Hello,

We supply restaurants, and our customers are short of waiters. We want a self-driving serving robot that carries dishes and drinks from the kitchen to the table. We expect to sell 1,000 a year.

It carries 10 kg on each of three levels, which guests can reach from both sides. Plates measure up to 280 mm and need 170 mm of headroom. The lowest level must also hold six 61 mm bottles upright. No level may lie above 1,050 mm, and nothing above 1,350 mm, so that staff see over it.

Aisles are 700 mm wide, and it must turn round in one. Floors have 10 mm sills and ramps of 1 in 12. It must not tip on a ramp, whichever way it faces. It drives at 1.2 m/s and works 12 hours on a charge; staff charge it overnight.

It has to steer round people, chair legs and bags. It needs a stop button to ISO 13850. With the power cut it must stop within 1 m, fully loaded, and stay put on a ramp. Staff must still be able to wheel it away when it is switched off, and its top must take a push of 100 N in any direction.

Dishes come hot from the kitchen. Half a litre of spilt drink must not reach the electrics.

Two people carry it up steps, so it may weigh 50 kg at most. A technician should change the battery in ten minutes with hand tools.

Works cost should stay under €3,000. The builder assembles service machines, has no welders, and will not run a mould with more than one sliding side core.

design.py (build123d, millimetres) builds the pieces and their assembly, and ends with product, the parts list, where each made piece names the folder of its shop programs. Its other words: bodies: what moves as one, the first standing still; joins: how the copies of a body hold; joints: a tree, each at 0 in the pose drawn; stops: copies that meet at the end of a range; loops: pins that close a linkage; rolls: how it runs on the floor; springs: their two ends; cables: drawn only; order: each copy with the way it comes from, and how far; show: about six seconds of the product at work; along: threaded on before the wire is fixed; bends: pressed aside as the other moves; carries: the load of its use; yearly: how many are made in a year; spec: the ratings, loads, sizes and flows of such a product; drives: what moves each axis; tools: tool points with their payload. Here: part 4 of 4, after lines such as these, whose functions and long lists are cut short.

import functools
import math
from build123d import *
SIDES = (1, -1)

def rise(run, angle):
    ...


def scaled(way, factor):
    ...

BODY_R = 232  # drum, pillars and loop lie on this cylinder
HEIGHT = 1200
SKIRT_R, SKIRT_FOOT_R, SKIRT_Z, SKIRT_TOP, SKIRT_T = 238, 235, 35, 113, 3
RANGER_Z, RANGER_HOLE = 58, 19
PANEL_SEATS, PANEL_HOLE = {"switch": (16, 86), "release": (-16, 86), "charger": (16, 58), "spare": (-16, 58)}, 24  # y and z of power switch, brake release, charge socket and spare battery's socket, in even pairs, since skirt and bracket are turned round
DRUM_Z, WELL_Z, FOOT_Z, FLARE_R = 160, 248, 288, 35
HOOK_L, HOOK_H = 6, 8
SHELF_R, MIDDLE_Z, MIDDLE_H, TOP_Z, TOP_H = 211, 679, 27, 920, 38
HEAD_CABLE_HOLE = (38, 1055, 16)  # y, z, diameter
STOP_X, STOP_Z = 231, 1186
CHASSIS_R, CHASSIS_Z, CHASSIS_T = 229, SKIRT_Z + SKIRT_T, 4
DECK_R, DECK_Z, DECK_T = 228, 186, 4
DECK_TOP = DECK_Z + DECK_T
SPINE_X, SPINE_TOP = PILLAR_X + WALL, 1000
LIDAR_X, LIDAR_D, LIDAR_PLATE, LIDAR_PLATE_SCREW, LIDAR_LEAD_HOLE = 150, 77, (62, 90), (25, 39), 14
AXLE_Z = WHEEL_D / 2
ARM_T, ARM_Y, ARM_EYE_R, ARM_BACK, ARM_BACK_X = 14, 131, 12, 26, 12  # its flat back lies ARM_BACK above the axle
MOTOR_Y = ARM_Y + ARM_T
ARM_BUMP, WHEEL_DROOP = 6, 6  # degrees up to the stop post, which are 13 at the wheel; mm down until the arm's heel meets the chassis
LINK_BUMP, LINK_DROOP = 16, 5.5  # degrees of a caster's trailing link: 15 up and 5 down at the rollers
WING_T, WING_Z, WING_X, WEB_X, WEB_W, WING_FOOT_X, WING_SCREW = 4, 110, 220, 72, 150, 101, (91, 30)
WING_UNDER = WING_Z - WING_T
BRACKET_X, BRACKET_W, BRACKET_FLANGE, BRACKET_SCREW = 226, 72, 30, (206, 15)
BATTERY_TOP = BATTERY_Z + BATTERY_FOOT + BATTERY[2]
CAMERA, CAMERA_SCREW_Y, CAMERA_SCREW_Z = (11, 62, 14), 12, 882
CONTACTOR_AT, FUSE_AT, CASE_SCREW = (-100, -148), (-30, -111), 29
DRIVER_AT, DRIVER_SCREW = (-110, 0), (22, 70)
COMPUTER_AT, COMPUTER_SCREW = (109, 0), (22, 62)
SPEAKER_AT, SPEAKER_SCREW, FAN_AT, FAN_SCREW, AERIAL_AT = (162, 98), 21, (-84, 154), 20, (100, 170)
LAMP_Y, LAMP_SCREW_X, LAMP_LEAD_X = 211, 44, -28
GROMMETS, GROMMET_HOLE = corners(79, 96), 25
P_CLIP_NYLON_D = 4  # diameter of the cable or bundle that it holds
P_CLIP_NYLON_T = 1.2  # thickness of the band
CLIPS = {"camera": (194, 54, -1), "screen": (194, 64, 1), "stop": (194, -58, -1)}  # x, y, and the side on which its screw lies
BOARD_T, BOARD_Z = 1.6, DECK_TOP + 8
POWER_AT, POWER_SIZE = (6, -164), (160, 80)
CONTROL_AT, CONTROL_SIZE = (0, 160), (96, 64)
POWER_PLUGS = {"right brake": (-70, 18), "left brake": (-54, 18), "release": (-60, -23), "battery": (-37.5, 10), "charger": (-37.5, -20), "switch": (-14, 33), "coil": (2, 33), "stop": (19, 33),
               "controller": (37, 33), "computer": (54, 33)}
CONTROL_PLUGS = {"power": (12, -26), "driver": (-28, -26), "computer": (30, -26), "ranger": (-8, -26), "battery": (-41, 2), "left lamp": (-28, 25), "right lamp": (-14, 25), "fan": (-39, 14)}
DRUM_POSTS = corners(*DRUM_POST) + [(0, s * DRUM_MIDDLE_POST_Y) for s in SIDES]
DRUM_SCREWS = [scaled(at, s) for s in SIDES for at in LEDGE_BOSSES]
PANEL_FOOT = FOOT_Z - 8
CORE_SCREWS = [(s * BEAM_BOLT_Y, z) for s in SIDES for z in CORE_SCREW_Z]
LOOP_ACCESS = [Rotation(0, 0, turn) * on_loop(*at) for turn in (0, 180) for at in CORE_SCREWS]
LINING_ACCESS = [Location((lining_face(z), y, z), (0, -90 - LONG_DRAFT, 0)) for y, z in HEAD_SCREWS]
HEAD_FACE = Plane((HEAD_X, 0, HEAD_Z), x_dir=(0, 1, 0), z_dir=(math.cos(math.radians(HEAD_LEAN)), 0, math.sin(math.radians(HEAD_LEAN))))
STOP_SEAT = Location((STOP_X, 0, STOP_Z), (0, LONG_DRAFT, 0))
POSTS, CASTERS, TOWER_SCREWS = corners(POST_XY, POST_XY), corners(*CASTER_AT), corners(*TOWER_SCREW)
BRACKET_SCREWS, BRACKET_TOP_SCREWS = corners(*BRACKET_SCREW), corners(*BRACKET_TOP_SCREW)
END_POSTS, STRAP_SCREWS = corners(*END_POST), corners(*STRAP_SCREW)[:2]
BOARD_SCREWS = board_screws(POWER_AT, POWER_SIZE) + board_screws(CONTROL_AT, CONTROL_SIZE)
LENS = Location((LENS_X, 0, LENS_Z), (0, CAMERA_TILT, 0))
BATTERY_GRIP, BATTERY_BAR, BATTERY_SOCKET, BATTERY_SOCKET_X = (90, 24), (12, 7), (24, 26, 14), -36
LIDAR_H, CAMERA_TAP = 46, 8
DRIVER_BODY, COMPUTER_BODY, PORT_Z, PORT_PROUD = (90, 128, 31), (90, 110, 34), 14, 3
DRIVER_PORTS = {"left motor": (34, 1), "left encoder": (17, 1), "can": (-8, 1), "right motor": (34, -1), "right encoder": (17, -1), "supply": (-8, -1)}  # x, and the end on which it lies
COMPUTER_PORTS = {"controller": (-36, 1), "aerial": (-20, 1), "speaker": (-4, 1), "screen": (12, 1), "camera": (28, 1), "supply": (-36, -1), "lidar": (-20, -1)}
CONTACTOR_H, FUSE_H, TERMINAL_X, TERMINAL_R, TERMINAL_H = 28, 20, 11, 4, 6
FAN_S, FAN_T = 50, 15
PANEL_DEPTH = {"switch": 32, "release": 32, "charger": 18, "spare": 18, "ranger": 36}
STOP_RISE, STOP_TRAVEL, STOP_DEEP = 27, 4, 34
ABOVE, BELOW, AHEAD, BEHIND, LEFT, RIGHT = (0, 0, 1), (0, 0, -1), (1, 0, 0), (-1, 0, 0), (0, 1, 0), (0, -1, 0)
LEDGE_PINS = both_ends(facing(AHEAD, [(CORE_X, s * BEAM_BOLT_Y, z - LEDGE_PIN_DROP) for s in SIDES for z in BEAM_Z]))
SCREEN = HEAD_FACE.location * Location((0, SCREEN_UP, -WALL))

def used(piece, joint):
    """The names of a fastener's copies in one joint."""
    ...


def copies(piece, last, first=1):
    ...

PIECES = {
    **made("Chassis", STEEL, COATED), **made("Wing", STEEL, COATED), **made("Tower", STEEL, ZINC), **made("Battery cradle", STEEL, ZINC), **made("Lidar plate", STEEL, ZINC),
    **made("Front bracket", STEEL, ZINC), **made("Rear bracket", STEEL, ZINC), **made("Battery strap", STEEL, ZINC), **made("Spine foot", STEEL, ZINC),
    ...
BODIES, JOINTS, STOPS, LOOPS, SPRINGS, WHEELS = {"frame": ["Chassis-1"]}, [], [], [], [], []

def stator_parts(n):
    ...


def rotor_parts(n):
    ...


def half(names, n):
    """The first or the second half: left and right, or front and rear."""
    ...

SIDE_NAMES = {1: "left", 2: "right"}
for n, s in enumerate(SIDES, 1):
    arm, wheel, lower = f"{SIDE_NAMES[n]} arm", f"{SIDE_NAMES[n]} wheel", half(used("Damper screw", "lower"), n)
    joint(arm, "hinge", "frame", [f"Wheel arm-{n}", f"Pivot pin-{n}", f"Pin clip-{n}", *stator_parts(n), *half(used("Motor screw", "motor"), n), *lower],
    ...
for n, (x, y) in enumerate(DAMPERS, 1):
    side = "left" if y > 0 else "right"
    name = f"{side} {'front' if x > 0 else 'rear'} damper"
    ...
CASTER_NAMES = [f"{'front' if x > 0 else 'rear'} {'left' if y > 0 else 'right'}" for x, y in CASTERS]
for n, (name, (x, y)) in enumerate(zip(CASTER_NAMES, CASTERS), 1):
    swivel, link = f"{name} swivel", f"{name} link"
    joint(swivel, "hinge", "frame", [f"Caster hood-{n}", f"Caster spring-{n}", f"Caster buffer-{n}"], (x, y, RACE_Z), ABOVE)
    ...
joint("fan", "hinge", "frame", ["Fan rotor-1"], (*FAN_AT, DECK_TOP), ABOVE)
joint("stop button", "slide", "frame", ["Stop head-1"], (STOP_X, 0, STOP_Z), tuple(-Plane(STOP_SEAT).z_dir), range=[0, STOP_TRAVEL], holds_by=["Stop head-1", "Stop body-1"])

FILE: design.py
JOINS = [
    *[[nut, f"Tower-{1 if y > 0 else 2}", "press"] for level in ("tower foot", "tower top") for nut, (_, y) in zip(used("Clinch nut", level), TOWER_SCREWS)],
    *[[nut, "Front bracket-1" if x > 0 else "Rear bracket-1", "press"] for nut, (x, _) in zip(used("Small clinch nut", "foot"), BRACKET_SCREWS)],
    *[[nut, f"Wing-{n}", "press"] for n in (1, 2) for nut in half(used("Clinch nut", "wing"), n)],
    *[[part, "Deck-1", "press"] for part in used("Clinch nut", "deck") + copies("Board standoff", len(BOARD_SCREWS))],
    *[[grommet, "Deck-1", "snap"] for grommet in copies("Grommet", len(GROMMETS))],
    *[[part, f"Pivot block-{n}", "press"] for n in (1, 2) for part in copies("Pivot bush", 2 * n, 2 * n - 1) + copies("Dowel", 2 * n, 2 * n - 1)],
    *[[f"Pivot pin-{n}", f"Wheel arm-{n}", "press"] for n in (1, 2)],
    *[[f"Post-{n}", f"Post sleeve-{n}", "press"] for n in range(1, 5)],
    *[[pin, f"Spine-{n}", "press"] for n in (1, 2) for pin in half(copies("Ledge pin", len(LEDGE_PINS)), n)],
    *[[f"Pin clip-{n}", f"Pivot pin-{n}", "snap"] for n in (1, 2)],
    *[[f"Caster buffer-{n}", f"Caster hood-{n}", "glue"] for n in range(1, 5)],  # the caster's maker bonds it to its seat
    *[[part, "Loop skin-1", "press"] for part in copies("Loop insert", 4)],  # they are melted in
    *[[part, f"Drum end-{n}", "press"] for n in (1, 2) for part in half(copies("Ledge insert", len(DRUM_SCREWS)), n)],  # they are melted in
    *[join for n in (1, 2) for join in ([f"Drain hose-{n}", f"Drum end-{n}", "press"], [f"Hose clip-{n}", f"Drain hose-{n}", "clamp"])],
    *[[f"Drum seal-{n}", f"Drum end-{n}", "glue"] for n in (1, 2)], ["Battery pad-1", "Battery strap-1", "glue"],
    ["Front pillar panel-1", "Drum end-1", "glue"], ["Pillar panel-1", "Drum end-2", "glue"],  # a bead of white sealant, which turns what runs down a pillar out into the well
    ["Loop lining-1", "Loop skin-1", "glue"], *[[plug, "Loop lining-1", "snap"] for plug in copies("Hole plug", len(LINING_ACCESS))],
    *[[plug, "Loop skin-1", "snap"] for plug in copies("Loop plug", len(CORE_SCREWS))],
    ["Aerial-1", "Deck-1", "glue"], ["Hood seal-1", "Camera hood-1", "glue"], ["Camera window-1", "Camera hood-1", "glue"], ["Touchscreen-1", "Bezel-1", "glue"],
    ["Middle mat-1", "Middle shelf-1", "rests"], ["Top mat-1", "Top shelf-1", "rests"], ["Carrier base-1", "Drum-1", "rests"],
]


# ---- Order of assembly
def put(parts, way=None, travel=40):
    return {"put": [parts] if isinstance(parts, str) else parts, **({"from": way, "travel": travel} if way else {})}


def lead(part, *moves):
    return {"put": [part], "path": moves}


def unit(name, steps, way=ABOVE, travel=200):
    """What is built aside, and then goes in as one."""
    return [{"group": name, "steps": steps}, put(f"@{name}", way, travel)]


ORDER = [put("Chassis-1")]
for n in (1, 2):
    ORDER += unit(f"{SIDE_NAMES[n]} tower", [put(f"Tower-{n}"), put(used("Clinch nut", "tower foot")[n - 1::2], ABOVE, 10), put(used("Clinch nut", "tower top")[n - 1::2], BELOW, 10)])
ORDER += [put(used("Frame screw", "tower"), BELOW)]
for n, s in enumerate(SIDES, 1):
    outboard, inboard = scaled(LEFT, s), scaled(RIGHT, s)
    ORDER += unit(f"{SIDE_NAMES[n]} drive", [
        put(f"Wheel arm-{n}"), put(f"Pivot pin-{n}", inboard, 70), put(stator_parts(n) + rotor_parts(n), outboard), put(half(used("Motor screw", "motor"), n), inboard),
        *unit(f"{SIDE_NAMES[n]} pivot", [put(f"Pivot block-{n}"), put(f"Pivot bush-{2 * n - 1}", outboard), put(f"Pivot bush-{2 * n}", inboard),
                                         put(copies("Dowel", 2 * n, 2 * n - 1), BELOW)], outboard, 60),
        put(f"Pin clip-{n}", outboard, 15)])
    ORDER += [put(half(used("Drive screw", "block"), n), BELOW),
              *[put([f"Damper body-{k}", f"Damper rod-{k}", f"Damper spring-{k}"], ABOVE, 120) for k in (2 * n - 1, 2 * n)],
              put(half(used("Damper screw", "upper"), n), outboard, 50), put(copies("Lock nut", 2 * n, 2 * n - 1), inboard), put(half(used("Damper screw", "lower"), n), inboard, 50)]
for n, name in enumerate(("front wing", "rear wing"), 1):
    pair = (2 * n, 2 * n - 1)
    ORDER += unit(name, [
        put(f"Wing-{n}"), put(half(used("Clinch nut", "wing"), n), ABOVE, 10), put(copies("Post", *pair), ABOVE), put(copies("Post sleeve", *pair), BELOW),
        *[put([*[f"Caster {part}-{k}" for part in ("plate", "hood", "link", "spring", "buffer")], *copies("Caster roller", 2 * k, 2 * k - 1)], BELOW) for k in pair],
        put(half(used("Frame screw", "caster"), n), BELOW)])
ORDER += [
    put(used("Frame screw", "wing"), BELOW), put(used("Post bolt", "post"), BELOW, 100), put("Battery cradle-1", ABOVE, 160), put(used("Base screw", "cradle"), ABOVE),
    *unit("slit", [put("Trim ring-1"), put("Slit liner-1", ABOVE), put(used("Small cover screw", "ring"), ABOVE)], travel=100),
    *unit("deck", [
        put("Deck-1"), put(used("Clinch nut", "deck") + copies("Board standoff", len(BOARD_SCREWS)), BELOW), put(copies("Grommet", len(GROMMETS)), ABOVE),
        put(copies("Bump post", 2) + copies("Stop post", 2), BELOW), put(used("Frame screw", "bump"), ABOVE), *[put([f"Buffer plate-{n}", f"Buffer rubber-{n}"], BELOW) for n in (1, 2)]]),
    put(used("Frame screw", "deck") + used("Cover screw", "liner"), ABOVE),
    *unit("front spine", [put("Spine-1"), put("Spine foot-1", BEHIND), put(half(used("Frame screw", "spine"), 1), BEHIND)]),
    *unit("rear spine", [put("Spine-2"), put("Spine foot-2", AHEAD), put(half(used("Frame screw", "spine"), 2), AHEAD)]),
    put(used("Frame screw", "foot"), ABOVE), put(copies("Drum post", len(DRUM_POSTS + END_POSTS)), ABOVE),
    put(["Motor driver-1", "Computer-1", "Power board-1", "Controller board-1", "Contactor-1", "Fuse holder-1", "Speaker-1", "Aerial-1"], ABOVE), put(["Fan frame-1", "Fan rotor-1"], ABOVE),
    put(copies("Cable clip", len(CLIPS)), ABOVE), put(used("Board screw", "deck") + used("Fan screw", "fan") + used("Base screw", "deck"), ABOVE),
    *[step for n, end in enumerate(("front", "rear"), 1) for step in unit(f"{end} drum end", [
        put(f"Drum end-{n}"), put(half(copies("Ledge insert", len(DRUM_SCREWS)), n), ABOVE, 15), put(f"Drum seal-{n}", ABOVE)], travel=SPINE_TOP - DRUM_Z + 10)],
    {**put(copies("Drain hose", 2)), "in_place": "threaded"}, {**put(copies("Hose clip", 2)), "in_place": "opened"},
    put(used("Ledge screw", "ledge"), ABOVE), put(["Front pillar panel-1", "Pillar panel-1"], ABOVE, SPINE_TOP - PANEL_FOOT + 10),
    put(half(copies("Ledge pin", len(LEDGE_PINS)), 1), AHEAD), put(half(copies("Ledge pin", len(LEDGE_PINS)), 2), BEHIND),
    put(copies("Beam pad", 2), BEHIND), put(copies("Beam pad", 4, 3), AHEAD), put(copies("Beam", 2), RIGHT, 100),
    put(half(used("Beam bolt", "beam"), 1), AHEAD), put(half(used("Beam bolt", "beam"), 2), BEHIND),
    lead("Front pillar skin-1", scaled(ABOVE, HOOK_L + 2), scaled(AHEAD, 60)), put(half(used("Long cover screw", "skin"), 1), BEHIND),
    lead("Rear pillar skin-1", scaled(ABOVE, HOOK_L + 2), scaled(BEHIND, 60)), put(half(used("Long cover screw", "skin"), 2), AHEAD),
    lead("Middle shelf-1", scaled(ABOVE, MIDDLE_H), scaled(RIGHT, 2 * BODY_R)), lead("Shelf plate-1", scaled(BELOW, 10), scaled(RIGHT, 2 * BODY_R)),
    put(used("Frame screw", "middle plate") + used("Cover screw", "middle"), BELOW), put("Top shelf-1", ABOVE, 150),
    *unit("camera", [put("Camera bracket-1"), put("Depth camera-1", tuple(Plane(LENS).x_dir)), put(used("Board screw", "camera"), tuple(-Plane(LENS).x_dir), 15)], AHEAD, 60),
    put(used("Board screw", "camera bracket"), AHEAD),
    *unit("hood", [put("Camera hood-1"), put("Camera window-1", BEHIND, 40), put("Hood seal-1", BEHIND)], AHEAD, 40),
    *[lead(screw, scaled(BEHIND, 25), scaled(BELOW, 40), scaled(RIGHT, BODY_R)) for screw in used("Hood screw", "hood")],
    put(copies("Plate spacer", 4), BELOW), lead("Shelf plate-2", scaled(BELOW, 10), scaled(RIGHT, 2 * BODY_R)), put(used("Frame screw", "top plate") + used("Shelf screw", "top"), BELOW, 50),
    # The loop is bonded aside. Only screws hold it on the spines, so it comes off again, and after it all that lies under it.
    *unit("loop", [put("Loop skin-1"), put(copies("Loop insert", 4), BELOW), put("Handle core-1", BELOW, 280), put("Loop lining-1", BELOW, 280), put(used("Loop screw", "loop"), BELOW)], travel=100),
    put(half(used("Frame screw", "core"), 1), AHEAD), put(half(used("Frame screw", "core"), 2), BEHIND),
    *[put(plug, tuple(Plane(seat).z_dir), 15) for plug, seat in zip(copies("Loop plug", len(CORE_SCREWS)), LOOP_ACCESS[len(CORE_SCREWS):])],
    *unit("head", [
        put("Screen housing-1"), put(["Stop body-1", "Stop head-1"], tuple(Plane(STOP_SEAT).z_dir), 60), put("Panel nut-6", tuple(-Plane(STOP_SEAT).z_dir)),
        *unit("screen", [put("Bezel-1"), put("Touchscreen-1", tuple(-HEAD_FACE.z_dir))], tuple(HEAD_FACE.z_dir), 40),
        put(used("Small cover screw", "bezel"), tuple(-HEAD_FACE.z_dir))], AHEAD, 100),
    put(used("Long cover screw", "head"), BEHIND), put(copies("Hole plug", len(LINING_ACCESS)), tuple(Plane(LINING_ACCESS[0]).z_dir), 15),
    # Lidar, brackets, skirts, battery and the drum go in last, and so they come out of the finished robot.
    {"group": "lidar", "steps": [put("Lidar plate-1"), put("Lidar-1", ABOVE), put(used("Board screw", "lidar"), BELOW)]},
    lead("@lidar", scaled(BELOW, LIDAR_H + 2), scaled(AHEAD, 140)), put(used("Base screw", "lidar"), BELOW, 80)]
for n, (bracket, way, parts, nuts) in enumerate([("Front bracket", AHEAD, ["Ranger-1"], copies("Panel nut", 1)),
                                                 ("Rear bracket", BEHIND, ["Power switch-1", "Brake release-1", "Charge socket-1", "Spare socket-1"], copies("Panel nut", 5, 2))], 1):
    ORDER += unit(bracket.lower(), [put(f"{bracket}-1"), put(half(used("Small clinch nut", "foot"), n), ABOVE, 10), put(parts, way, 50), put(nuts, scaled(way, -1), 50)], way, 60)
ORDER += [
    put(used("Base screw", "bracket"), BELOW, 80), put(copies("Floor lamp", 2), BELOW, 20), put(used("Board screw", "lamp"), BELOW, 20),
    put("Front skirt-1", AHEAD, 250), put("Rear skirt-1", BEHIND, 250), put(used("Base screw", "skirt"), BELOW, 20),
    lead("Battery-1", scaled(ABOVE, 210), scaled(RIGHT, 2 * BODY_R)),
    *unit("strap", [put("Battery strap-1"), put("Battery pad-1", BELOW)], travel=100), put(used("Base screw", "strap"), ABOVE),
    lead("Drum-1", scaled(ABOVE, 100), scaled(RIGHT, 2 * BODY_R + 20)), put(used("Drum screw", "drum"), ABOVE),
    *[lead(mat, scaled(ABOVE, 10), scaled(RIGHT, 2 * BODY_R)) for mat in ("Middle mat-1", "Top mat-1")],
    {"group": "carrier", "steps": [put("Carrier base-1"), put("Carrier rack-1", ABOVE), put("Carrier handle-1", ABOVE, 100), put(used("Cover screw", "carrier"), BELOW)]},
    lead("@carrier", scaled(ABOVE, 10), scaled(RIGHT, 2 * BODY_R)),
]


# ---- Cables, all of it
BEND = 3.25  # radius of a bend, in diameters
CHARGE_LEAD_D = 5.5  # three cores of AWG 18


def cable(diameter, colour, *turns, start=()):
    """A cable on the frame, in straight runs with round bends; start: its way on another body."""
    points = [Vector(p) for p in turns]
    ways = [(b - a).normalized() for a, b in zip(points, points[1:])]
    cuts = [0, *[diameter * max(1, rise(BEND, a.get_angle(b) / 2)) for a, b in zip(ways, ways[1:])], 0]
    through = list(start)
    for a, b, way, leave, reach in zip(points, points[1:], ways, cuts, cuts[1:]):
        run = [a + way * leave, b - way * reach]
        through += [["frame", [round(v, 2) for v in p], [round(v, 3) for v in way]] for p in (run if (run[1] - run[0]).dot(way) > 1 else [(run[0] + run[1]) / 2])]
    return {"d": diameter, "finish": f"{colour} rubber", "through": through}


BOARD_TOP, PORT_LEVEL, LOW_RUN, HIGH_RUN = BOARD_Z + BOARD_T, DECK_TOP + PORT_Z, DECK_TOP + 33, DECK_TOP + 40  # a lead bends only above its plug: a small one to the low run, a large one to the high
UNDER_DECK, UNDER_WING, LEAD_OUT, ON_DECK = DECK_Z - 36, WING_Z - 24, 15, DECK_TOP + P_CLIP_NYLON_T + P_CLIP_NYLON_D / 2
SOCKET_LEVEL, FUSE_LUG, CONTACTOR_LUG = BATTERY_TOP + BATTERY_SOCKET[2] / 2, DECK_TOP + FUSE_H + 3, DECK_TOP + CONTACTOR_H + 3


def plug(centre, at, z, shift=0):
    """Up from a socket on a board, to height z."""
    x, y = centre[0] + at[0] + shift, centre[1] + at[1]
    return [(x, y, BOARD_TOP), (x, y, z)]


def power(name, z=LOW_RUN, shift=0):
    return plug(POWER_AT, POWER_PLUGS[name], z, shift)


def control(name, z=LOW_RUN):
    return plug(CONTROL_AT, CONTROL_PLUGS[name], z)[::-1]


def port(centre, body, at, shift, out):
    """Level into a socket on the end of a case."""
    x, y = centre[0] + at[0] + shift, body[1] / 2 + PORT_PROUD
    return [(x, at[1] * (y + out), PORT_LEVEL), (x, at[1] * y, PORT_LEVEL)]


def driver(name, shift=0, out=LEAD_OUT):
    return port(DRIVER_AT, DRIVER_BODY, DRIVER_PORTS[name], shift, out)


def computer(name, out=LEAD_OUT):
    return port(COMPUTER_AT, COMPUTER_BODY, COMPUTER_PORTS[name], 0, out)


def grommet(n, dx, dy, start, end):
    x, y = GROMMETS[n]
    return [(x + dx, y + dy, start), (x + dx, y + dy, end)]


def drop(way, z):
    """From a run at height z down into a socket."""
    return [(*way[0][:2], z), *way]


def battery(side, shift, out):
    """Level out of the battery's power plug on the right, or its data plug on the left."""
    return [(BATTERY_SOCKET_X + shift, side * (BATTERY_SOCKET[1] / 2 + run), SOCKET_LEVEL) for run in (0, out)]


def lug(stud, dx, dy):
    """Level out of a ring lug on a stud."""
    way = Vector(dx, dy)
    return [Vector(stud) + way.normalized() * TERMINAL_R, Vector(stud) + way]


def fuse(side, dx, dy):
    return lug((FUSE_AT[0] + side * TERMINAL_X, FUSE_AT[1], FUSE_LUG), dx, dy)


def contactor(side, dx, dy):
    return lug((CONTACTOR_AT[0], CONTACTOR_AT[1] + side * TERMINAL_X, CONTACTOR_LUG), dx, dy)


def clipped(name):
    """Along the deck through a cable clip, to the pillar's foot."""
    x, y, _ = CLIPS[name]
    return [(x + run, y, ON_DECK) for run in (-14, 18)]


def pillar(y, x=211):
    """Up behind the front skin and out through the loop into the screen housing."""
    side = math.copysign(HEAD_CABLE_HOLE[0] + 2.5, y)
    return [(x, y, FOOT_Z - 30), (x, y, SPINE_TOP), (x, side, HEAD_CABLE_HOLE[1] - 30), (x, side, HEAD_CABLE_HOLE[1]), (BODY_R + 11, side, HEAD_CABLE_HOLE[1])]


HUB_LEADS = {"motor": (6, -2.5, 0, 87, 3), "encoder": (4, 3.5, 0, 93, -3), "brake": (3, 0.5, 4.2, 99, 10)}  # diameter; x and z in the pilot; y beside the tower; height of the run aft


def hub_lead(n, name, dx, dy, top, *way):
    """Out of the motor's pilot in a slack bow, up beside the tower, aft and up through a rear grommet."""
    s, (diameter, x, z, y, run) = SIDES[n], HUB_LEADS[name]
    start = [[f"{SIDE_NAMES[n + 1]} arm", (x, s * at, AXLE_Z + z), (0, -s, 0)] for at in (MOTOR_Y - 3, ARM_Y)]
    return cable(diameter, "black", (x, s * y, AXLE_Z + 35), (x, s * y, UNDER_DECK + run), *grommet(n + 2, dx, s * dy, UNDER_DECK + run, top), *way, start=start)


def lamp_lead(s):
    y = s * LAMP_Y
    return [(LAMP_LEAD_X, y, CHASSIS_Z), (LAMP_LEAD_X, y, 60), (-88, s * 203, 60), (-116, s * 150, 60), (-100, s * 106, UNDER_DECK - 22)]


def panel_lead(name, dx, dy, low, turn, *way, diameter=4):
    """From the power board round the brakes' plugs, down the right rear grommet, and under the wing to the rear bracket."""
    y, z = PANEL_SEATS[name]
    return cable(diameter, "grey", *power(name, HIGH_RUN), *[(*at, HIGH_RUN) for at in way], *grommet(3, dx, dy, HIGH_RUN, z + low), (turn, y, z + low), (-160, y, z), (PANEL_DEPTH[name] - BRACKET_X, y, z))


SCREEN_PLUG, CAMERA_PLUG = (SCREEN * Location((0, -12, -12))).position, (LENS * Location((2.5 - CAMERA[0], CAMERA[1] / 2, -4.5))).position
CABLES = [
    cable(4, "red", *battery(-1, 8, 40), *fuse(1, 0, 25)[::-1]),
    cable(4, "red", *fuse(-1, -20, 0), (-78, -128, CONTACTOR_LUG), *contactor(-1, 22, 0)[::-1]),
    cable(4, "red", *contactor(1, -5, 22), *driver("supply", 3, 24)),
    cable(4, "black", *battery(-1, -8, 16), (-58, -52, LOW_RUN + 1), (-142, -56, LOW_RUN + 1), (-142, -83, LOW_RUN + 1), *driver("supply", -3, 16)),
    cable(3, "red", *fuse(-1, 8, -14), *power("battery", HIGH_RUN - 4, 2)[::-1]),
    cable(3, "black", *battery(-1, 0, 30), (-44, -100, HIGH_RUN - 4), *power("battery", HIGH_RUN - 4, -2)[::-1]),
    cable(3.5, "violet", *battery(1, 0, 30), (-52, 100, LOW_RUN - 7), (-52, 128, LOW_RUN), *control("battery")),
    cable(3, "grey", *power("coil", LOW_RUN - 2), (0, -196, LOW_RUN - 2), (-50, -196, CONTACTOR_LUG - 8), *[(CONTACTOR_AT[0] + 10, CONTACTOR_AT[1] - run, CONTACTOR_LUG - 8) for run in (45, 21)]),
    panel_lead("switch", 3, -6, 6, -88, (-14, -167), (-74, -167)), panel_lead("charger", -2, -6, 0, -95, (-81, -174), diameter=CHARGE_LEAD_D), panel_lead("release", -7, -2, 0, -102, (-87, -183)),
    cable(2.5, "black", (PANEL_DEPTH["spare"] - BRACKET_X, -16, 58), (-180, -16, 58), (-180, -16, 82.3), (PANEL_DEPTH["release"] - BRACKET_X, -16, 82.3)),  # from the spare battery's socket up to the release
    *[hub_lead(n, "motor", 1, -4, PORT_LEVEL, *driver(f"{SIDE_NAMES[n + 1]} motor", -2)[1:]) for n in (0, 1)],
    *[hub_lead(n, "encoder", -6, -4, PORT_LEVEL, *driver(f"{SIDE_NAMES[n + 1]} encoder", 3)[1:]) for n in (0, 1)],
    hub_lead(0, "brake", 8, 0, HIGH_RUN, (-62, -80, HIGH_RUN), *power("left brake", HIGH_RUN)[::-1]), hub_lead(1, "brake", 8, 0, HIGH_RUN, *power("right brake", HIGH_RUN)[::-1]),
    cable(4, "grey", *power("controller", HIGH_RUN), (66, -76, HIGH_RUN), (66, 76, HIGH_RUN), *control("power", HIGH_RUN)),
    cable(4, "black", *power("computer", HIGH_RUN), *drop(computer("supply"), HIGH_RUN)),
    cable(2.5, "black", *drop([(FAN_AT[0] + FAN_S / 2 - 1, FAN_AT[1] + 10, DECK_TOP + FAN_T)], LOW_RUN - 5)[::-1], *control("fan", LOW_RUN - 5)),
    cable(3.5, "violet", *driver("can", 0, 22)[::-1], (-100, 114, PORT_LEVEL + 4), (-62, 120, PORT_LEVEL + 4), (-44, 126, LOW_RUN), *control("driver")),
    cable(3.5, "grey", *computer("controller")[::-1], (58, 100, LOW_RUN), *control("computer")),
    cable(4, "grey", (LIDAR_X, 0, WING_UNDER), (LIDAR_X, 0, UNDER_WING), (86, -30, UNDER_WING), *grommet(1, 4, 0, UNDER_WING, PORT_LEVEL), *computer("lidar")),
    cable(3.5, "grey", (BRACKET_X - PANEL_DEPTH["ranger"], 0, RANGER_Z), (150, 0, RANGER_Z), (86, 30, UNDER_WING), *grommet(0, 4, 2, UNDER_WING, PORT_LEVEL), (30, 108, PORT_LEVEL),
          (8, 116, LOW_RUN), *control("ranger")),
    cable(3, "blue", *lamp_lead(1), *grommet(2, -3, 6, UNDER_DECK + 15, LOW_RUN), (-62, 180, LOW_RUN), *control("left lamp")),
    cable(3, "blue", *lamp_lead(-1), (-96, 60, UNDER_DECK - 20), *grommet(2, 3, 6, UNDER_DECK - 20, HIGH_RUN), *control("right lamp", HIGH_RUN)),
    cable(2.5, "black", *computer("speaker", 10)[::-1], (120, 84, DECK_TOP + 25), (SPEAKER_AT[0] - 32, SPEAKER_AT[1], DECK_TOP + 25), (SPEAKER_AT[0] - 20, SPEAKER_AT[1], DECK_TOP + 25)),
    cable(2.5, "black", (AERIAL_AT[0], AERIAL_AT[1] - 22, DECK_TOP + 6), (AERIAL_AT[0], 110, DECK_TOP + 6), *computer("aerial")),
    cable(4, "black", *computer("camera", 13)[::-1], (160, 70, PORT_LEVEL - 3), *clipped("camera"), (211, 52, FOOT_Z - 30), (211, 52, 800), (219, 57, 840), (219, 57, CAMERA_PLUG.Z), CAMERA_PLUG),
    cable(4, "black", *computer("screen", 19)[::-1], (160, 75.5, PORT_LEVEL - 3), *clipped("screen"), *pillar(58), (BODY_R + 11, 0, SCREEN_PLUG.Z), SCREEN_PLUG),
    cable(4, "yellow", *power("stop"), (60, -108, LOW_RUN), (110, -80, LOW_RUN), (140, -66, PORT_LEVEL), *clipped("stop"), *pillar(-55),
          (BODY_R + 11, -36, 1112), (STOP_X + 3, -3.5, 1126), (STOP_X + 3, -3.5, STOP_Z - STOP_DEEP)),
]

PAYLOAD_KG, WHEEL_RPM, RUN = 10, 180, 900
SPRUNG = {"left arm": ARM_BUMP, "right arm": ARM_BUMP, **{f"{name} link": LINK_BUMP for name in CASTER_NAMES}}


def trip(start, end, *bumped):
    raised = [name for sprung in bumped for name in (sprung, None)]
    return [{"move": {"roll": start + (end - start) * n / len(raised), "fan": 720 * (n + len(raised) * (start > end)), **{name: top * (name == up) for name, top in SPRUNG.items()}}, "seconds": 0.4, "steady": True}
            for n, up in enumerate(raised, 1)]


product = {
    "name": "Slim round serving robot",
    "yearly": 1000,
    "pieces": PIECES,
    "bodies": BODIES,
    "joins": JOINS,
    "joints": JOINTS,
    "stops": STOPS,
    "loops": LOOPS,
    "springs": SPRINGS,
    "bends": [*[[f"Buffer rubber-{n}", f"Wheel arm-{n}"] for n in SIDE_NAMES], *[[f"Caster buffer-{n}", f"Caster link-{n}"] for n in range(1, 5)]],
    "rolls": {"along": AHEAD, "wheels": WHEELS},
    "drives": [{"joint": f"{side} wheel", "by": [f"Hub stator-{n}", f"Hub rotor-{n}"], "rated": 5, "peak": 13, "speed": 6 * WHEEL_RPM, "brake": True} for n, side in SIDE_NAMES.items()],
    "tools": [{"on": shelf, "at": (0, 0, z), "payload_kg": PAYLOAD_KG} for shelf, z in (("Drum-1", WELL_Z), ("Middle shelf-1", MIDDLE_Z), ("Top shelf-1", TOP_Z))],
    "carries": [{"on": [shelf], "newtons": 10 * PAYLOAD_KG} for shelf in ("Drum-1", "Middle shelf-1", "Top shelf-1")],
    # Rails:
    #   25.6 V drives, 26 A peak: battery, 30 A main fuse, contactor, dual driver; 4 mm2 leads with ring lugs, which pass no board.
    #   25.6 V board, 6 A: from the main fuse and the battery's plug to the power board; the charge socket feeds it through a 10 A fuse (6 A, under 4 hours), and socket, lead and plug bear 10 A.
    #   25.6 V switched, 3 A: 5 A fuse, power switch; feeds both converters and, through the stop button and the brake release, the contactor's coil and the brakes.
    #   The converters shut down under 23 V, which leaves a flat battery enough to release the brakes.
    #   12 V, 2.5 A: converter on the power board; computer.
    #   5 V, 0.9 A: converter on the power board; controller, ranger, lamps and fan. 5 V USB, 1.5 A: computer; lidar, camera and screen.
    # Loads and inputs:
    #   Each hub motor (5 A rated, 13 A peak): one channel of the driver, by a three-core lead; its encoder and Hall sensors by a second lead.
    #   Each brake (0.25 A): a two-core lead to the power board, whose switch the controller pulses; it holds them open at half voltage, and closes them at rest.
    #   Brake release, at the rear: a five-core lead to the power board. Latched, it feeds the brakes from ahead of the power switch and the stop button, and keeps
    #   the contactor open; then the robot is wheeled by its loop, also when off, stopped or on the charger.
    #   Spare socket, under the release: a two-core lead to it, with a diode; a second diode on the power board keeps the robot's own battery apart.
    #   Its battery (24 V, 1 Ah, with a 2 A fuse) feeds only the brakes, and only while the release is latched.
    #   Driver and the battery's gauge: a CAN lead each to the controller. Controller: serial lead from the computer. Ranger, both lamps and fan: a lead each to the controller.
    #   Lidar, depth camera, screen, speaker and aerial: a lead each to the computer.
    #   Stop button: a four-core lead to the power board; one contact cuts contactor and brakes at once, and the other tells the controller.
    #   The contactor also needs the controller's enable line, which falls with its brake line when its watchdog resets it. A link in the charger's plug keeps the contactor open.
    #   Sockets on the two boards are alike only where their leads may change places: the brakes, the lamps, the CAN leads, and the ends of the controller's lead.
    #   The controller holds the speed to 1.2 m/s, and to 0.6 m/s on ramps and at sills, which may be 10 high; it speeds up and slows down at 0.5 m/s2.
    #   It never reverses, and creeps at 0.2 m/s through the first 0.4 m of each start.
    "cables": CABLES,
    "order": ORDER,
    "show": [
        {"light": True, "seconds": 0.3},
        *trip(0, RUN, "front left link", "left arm", "rear left link"),
        {"move": {f"{name} swivel": 180 for name in CASTER_NAMES}, "seconds": 0.7},
        *trip(RUN, 0, "rear right link", "right arm", "front right link"),  # wheeled back by hand
    ],
    "spec": {"size": [None, 2 * SKIRT_R, HEIGHT], "grams": 43000, "volts": 25.6, "watts": 45, "run_hours": 12,
             "loads": [{"on": "Loop skin-1", "newtons": 100, "way": way, "at": (0, 0, HEIGHT)} for way in (AHEAD, LEFT)]},  # a push that would tip the loaded robot
}
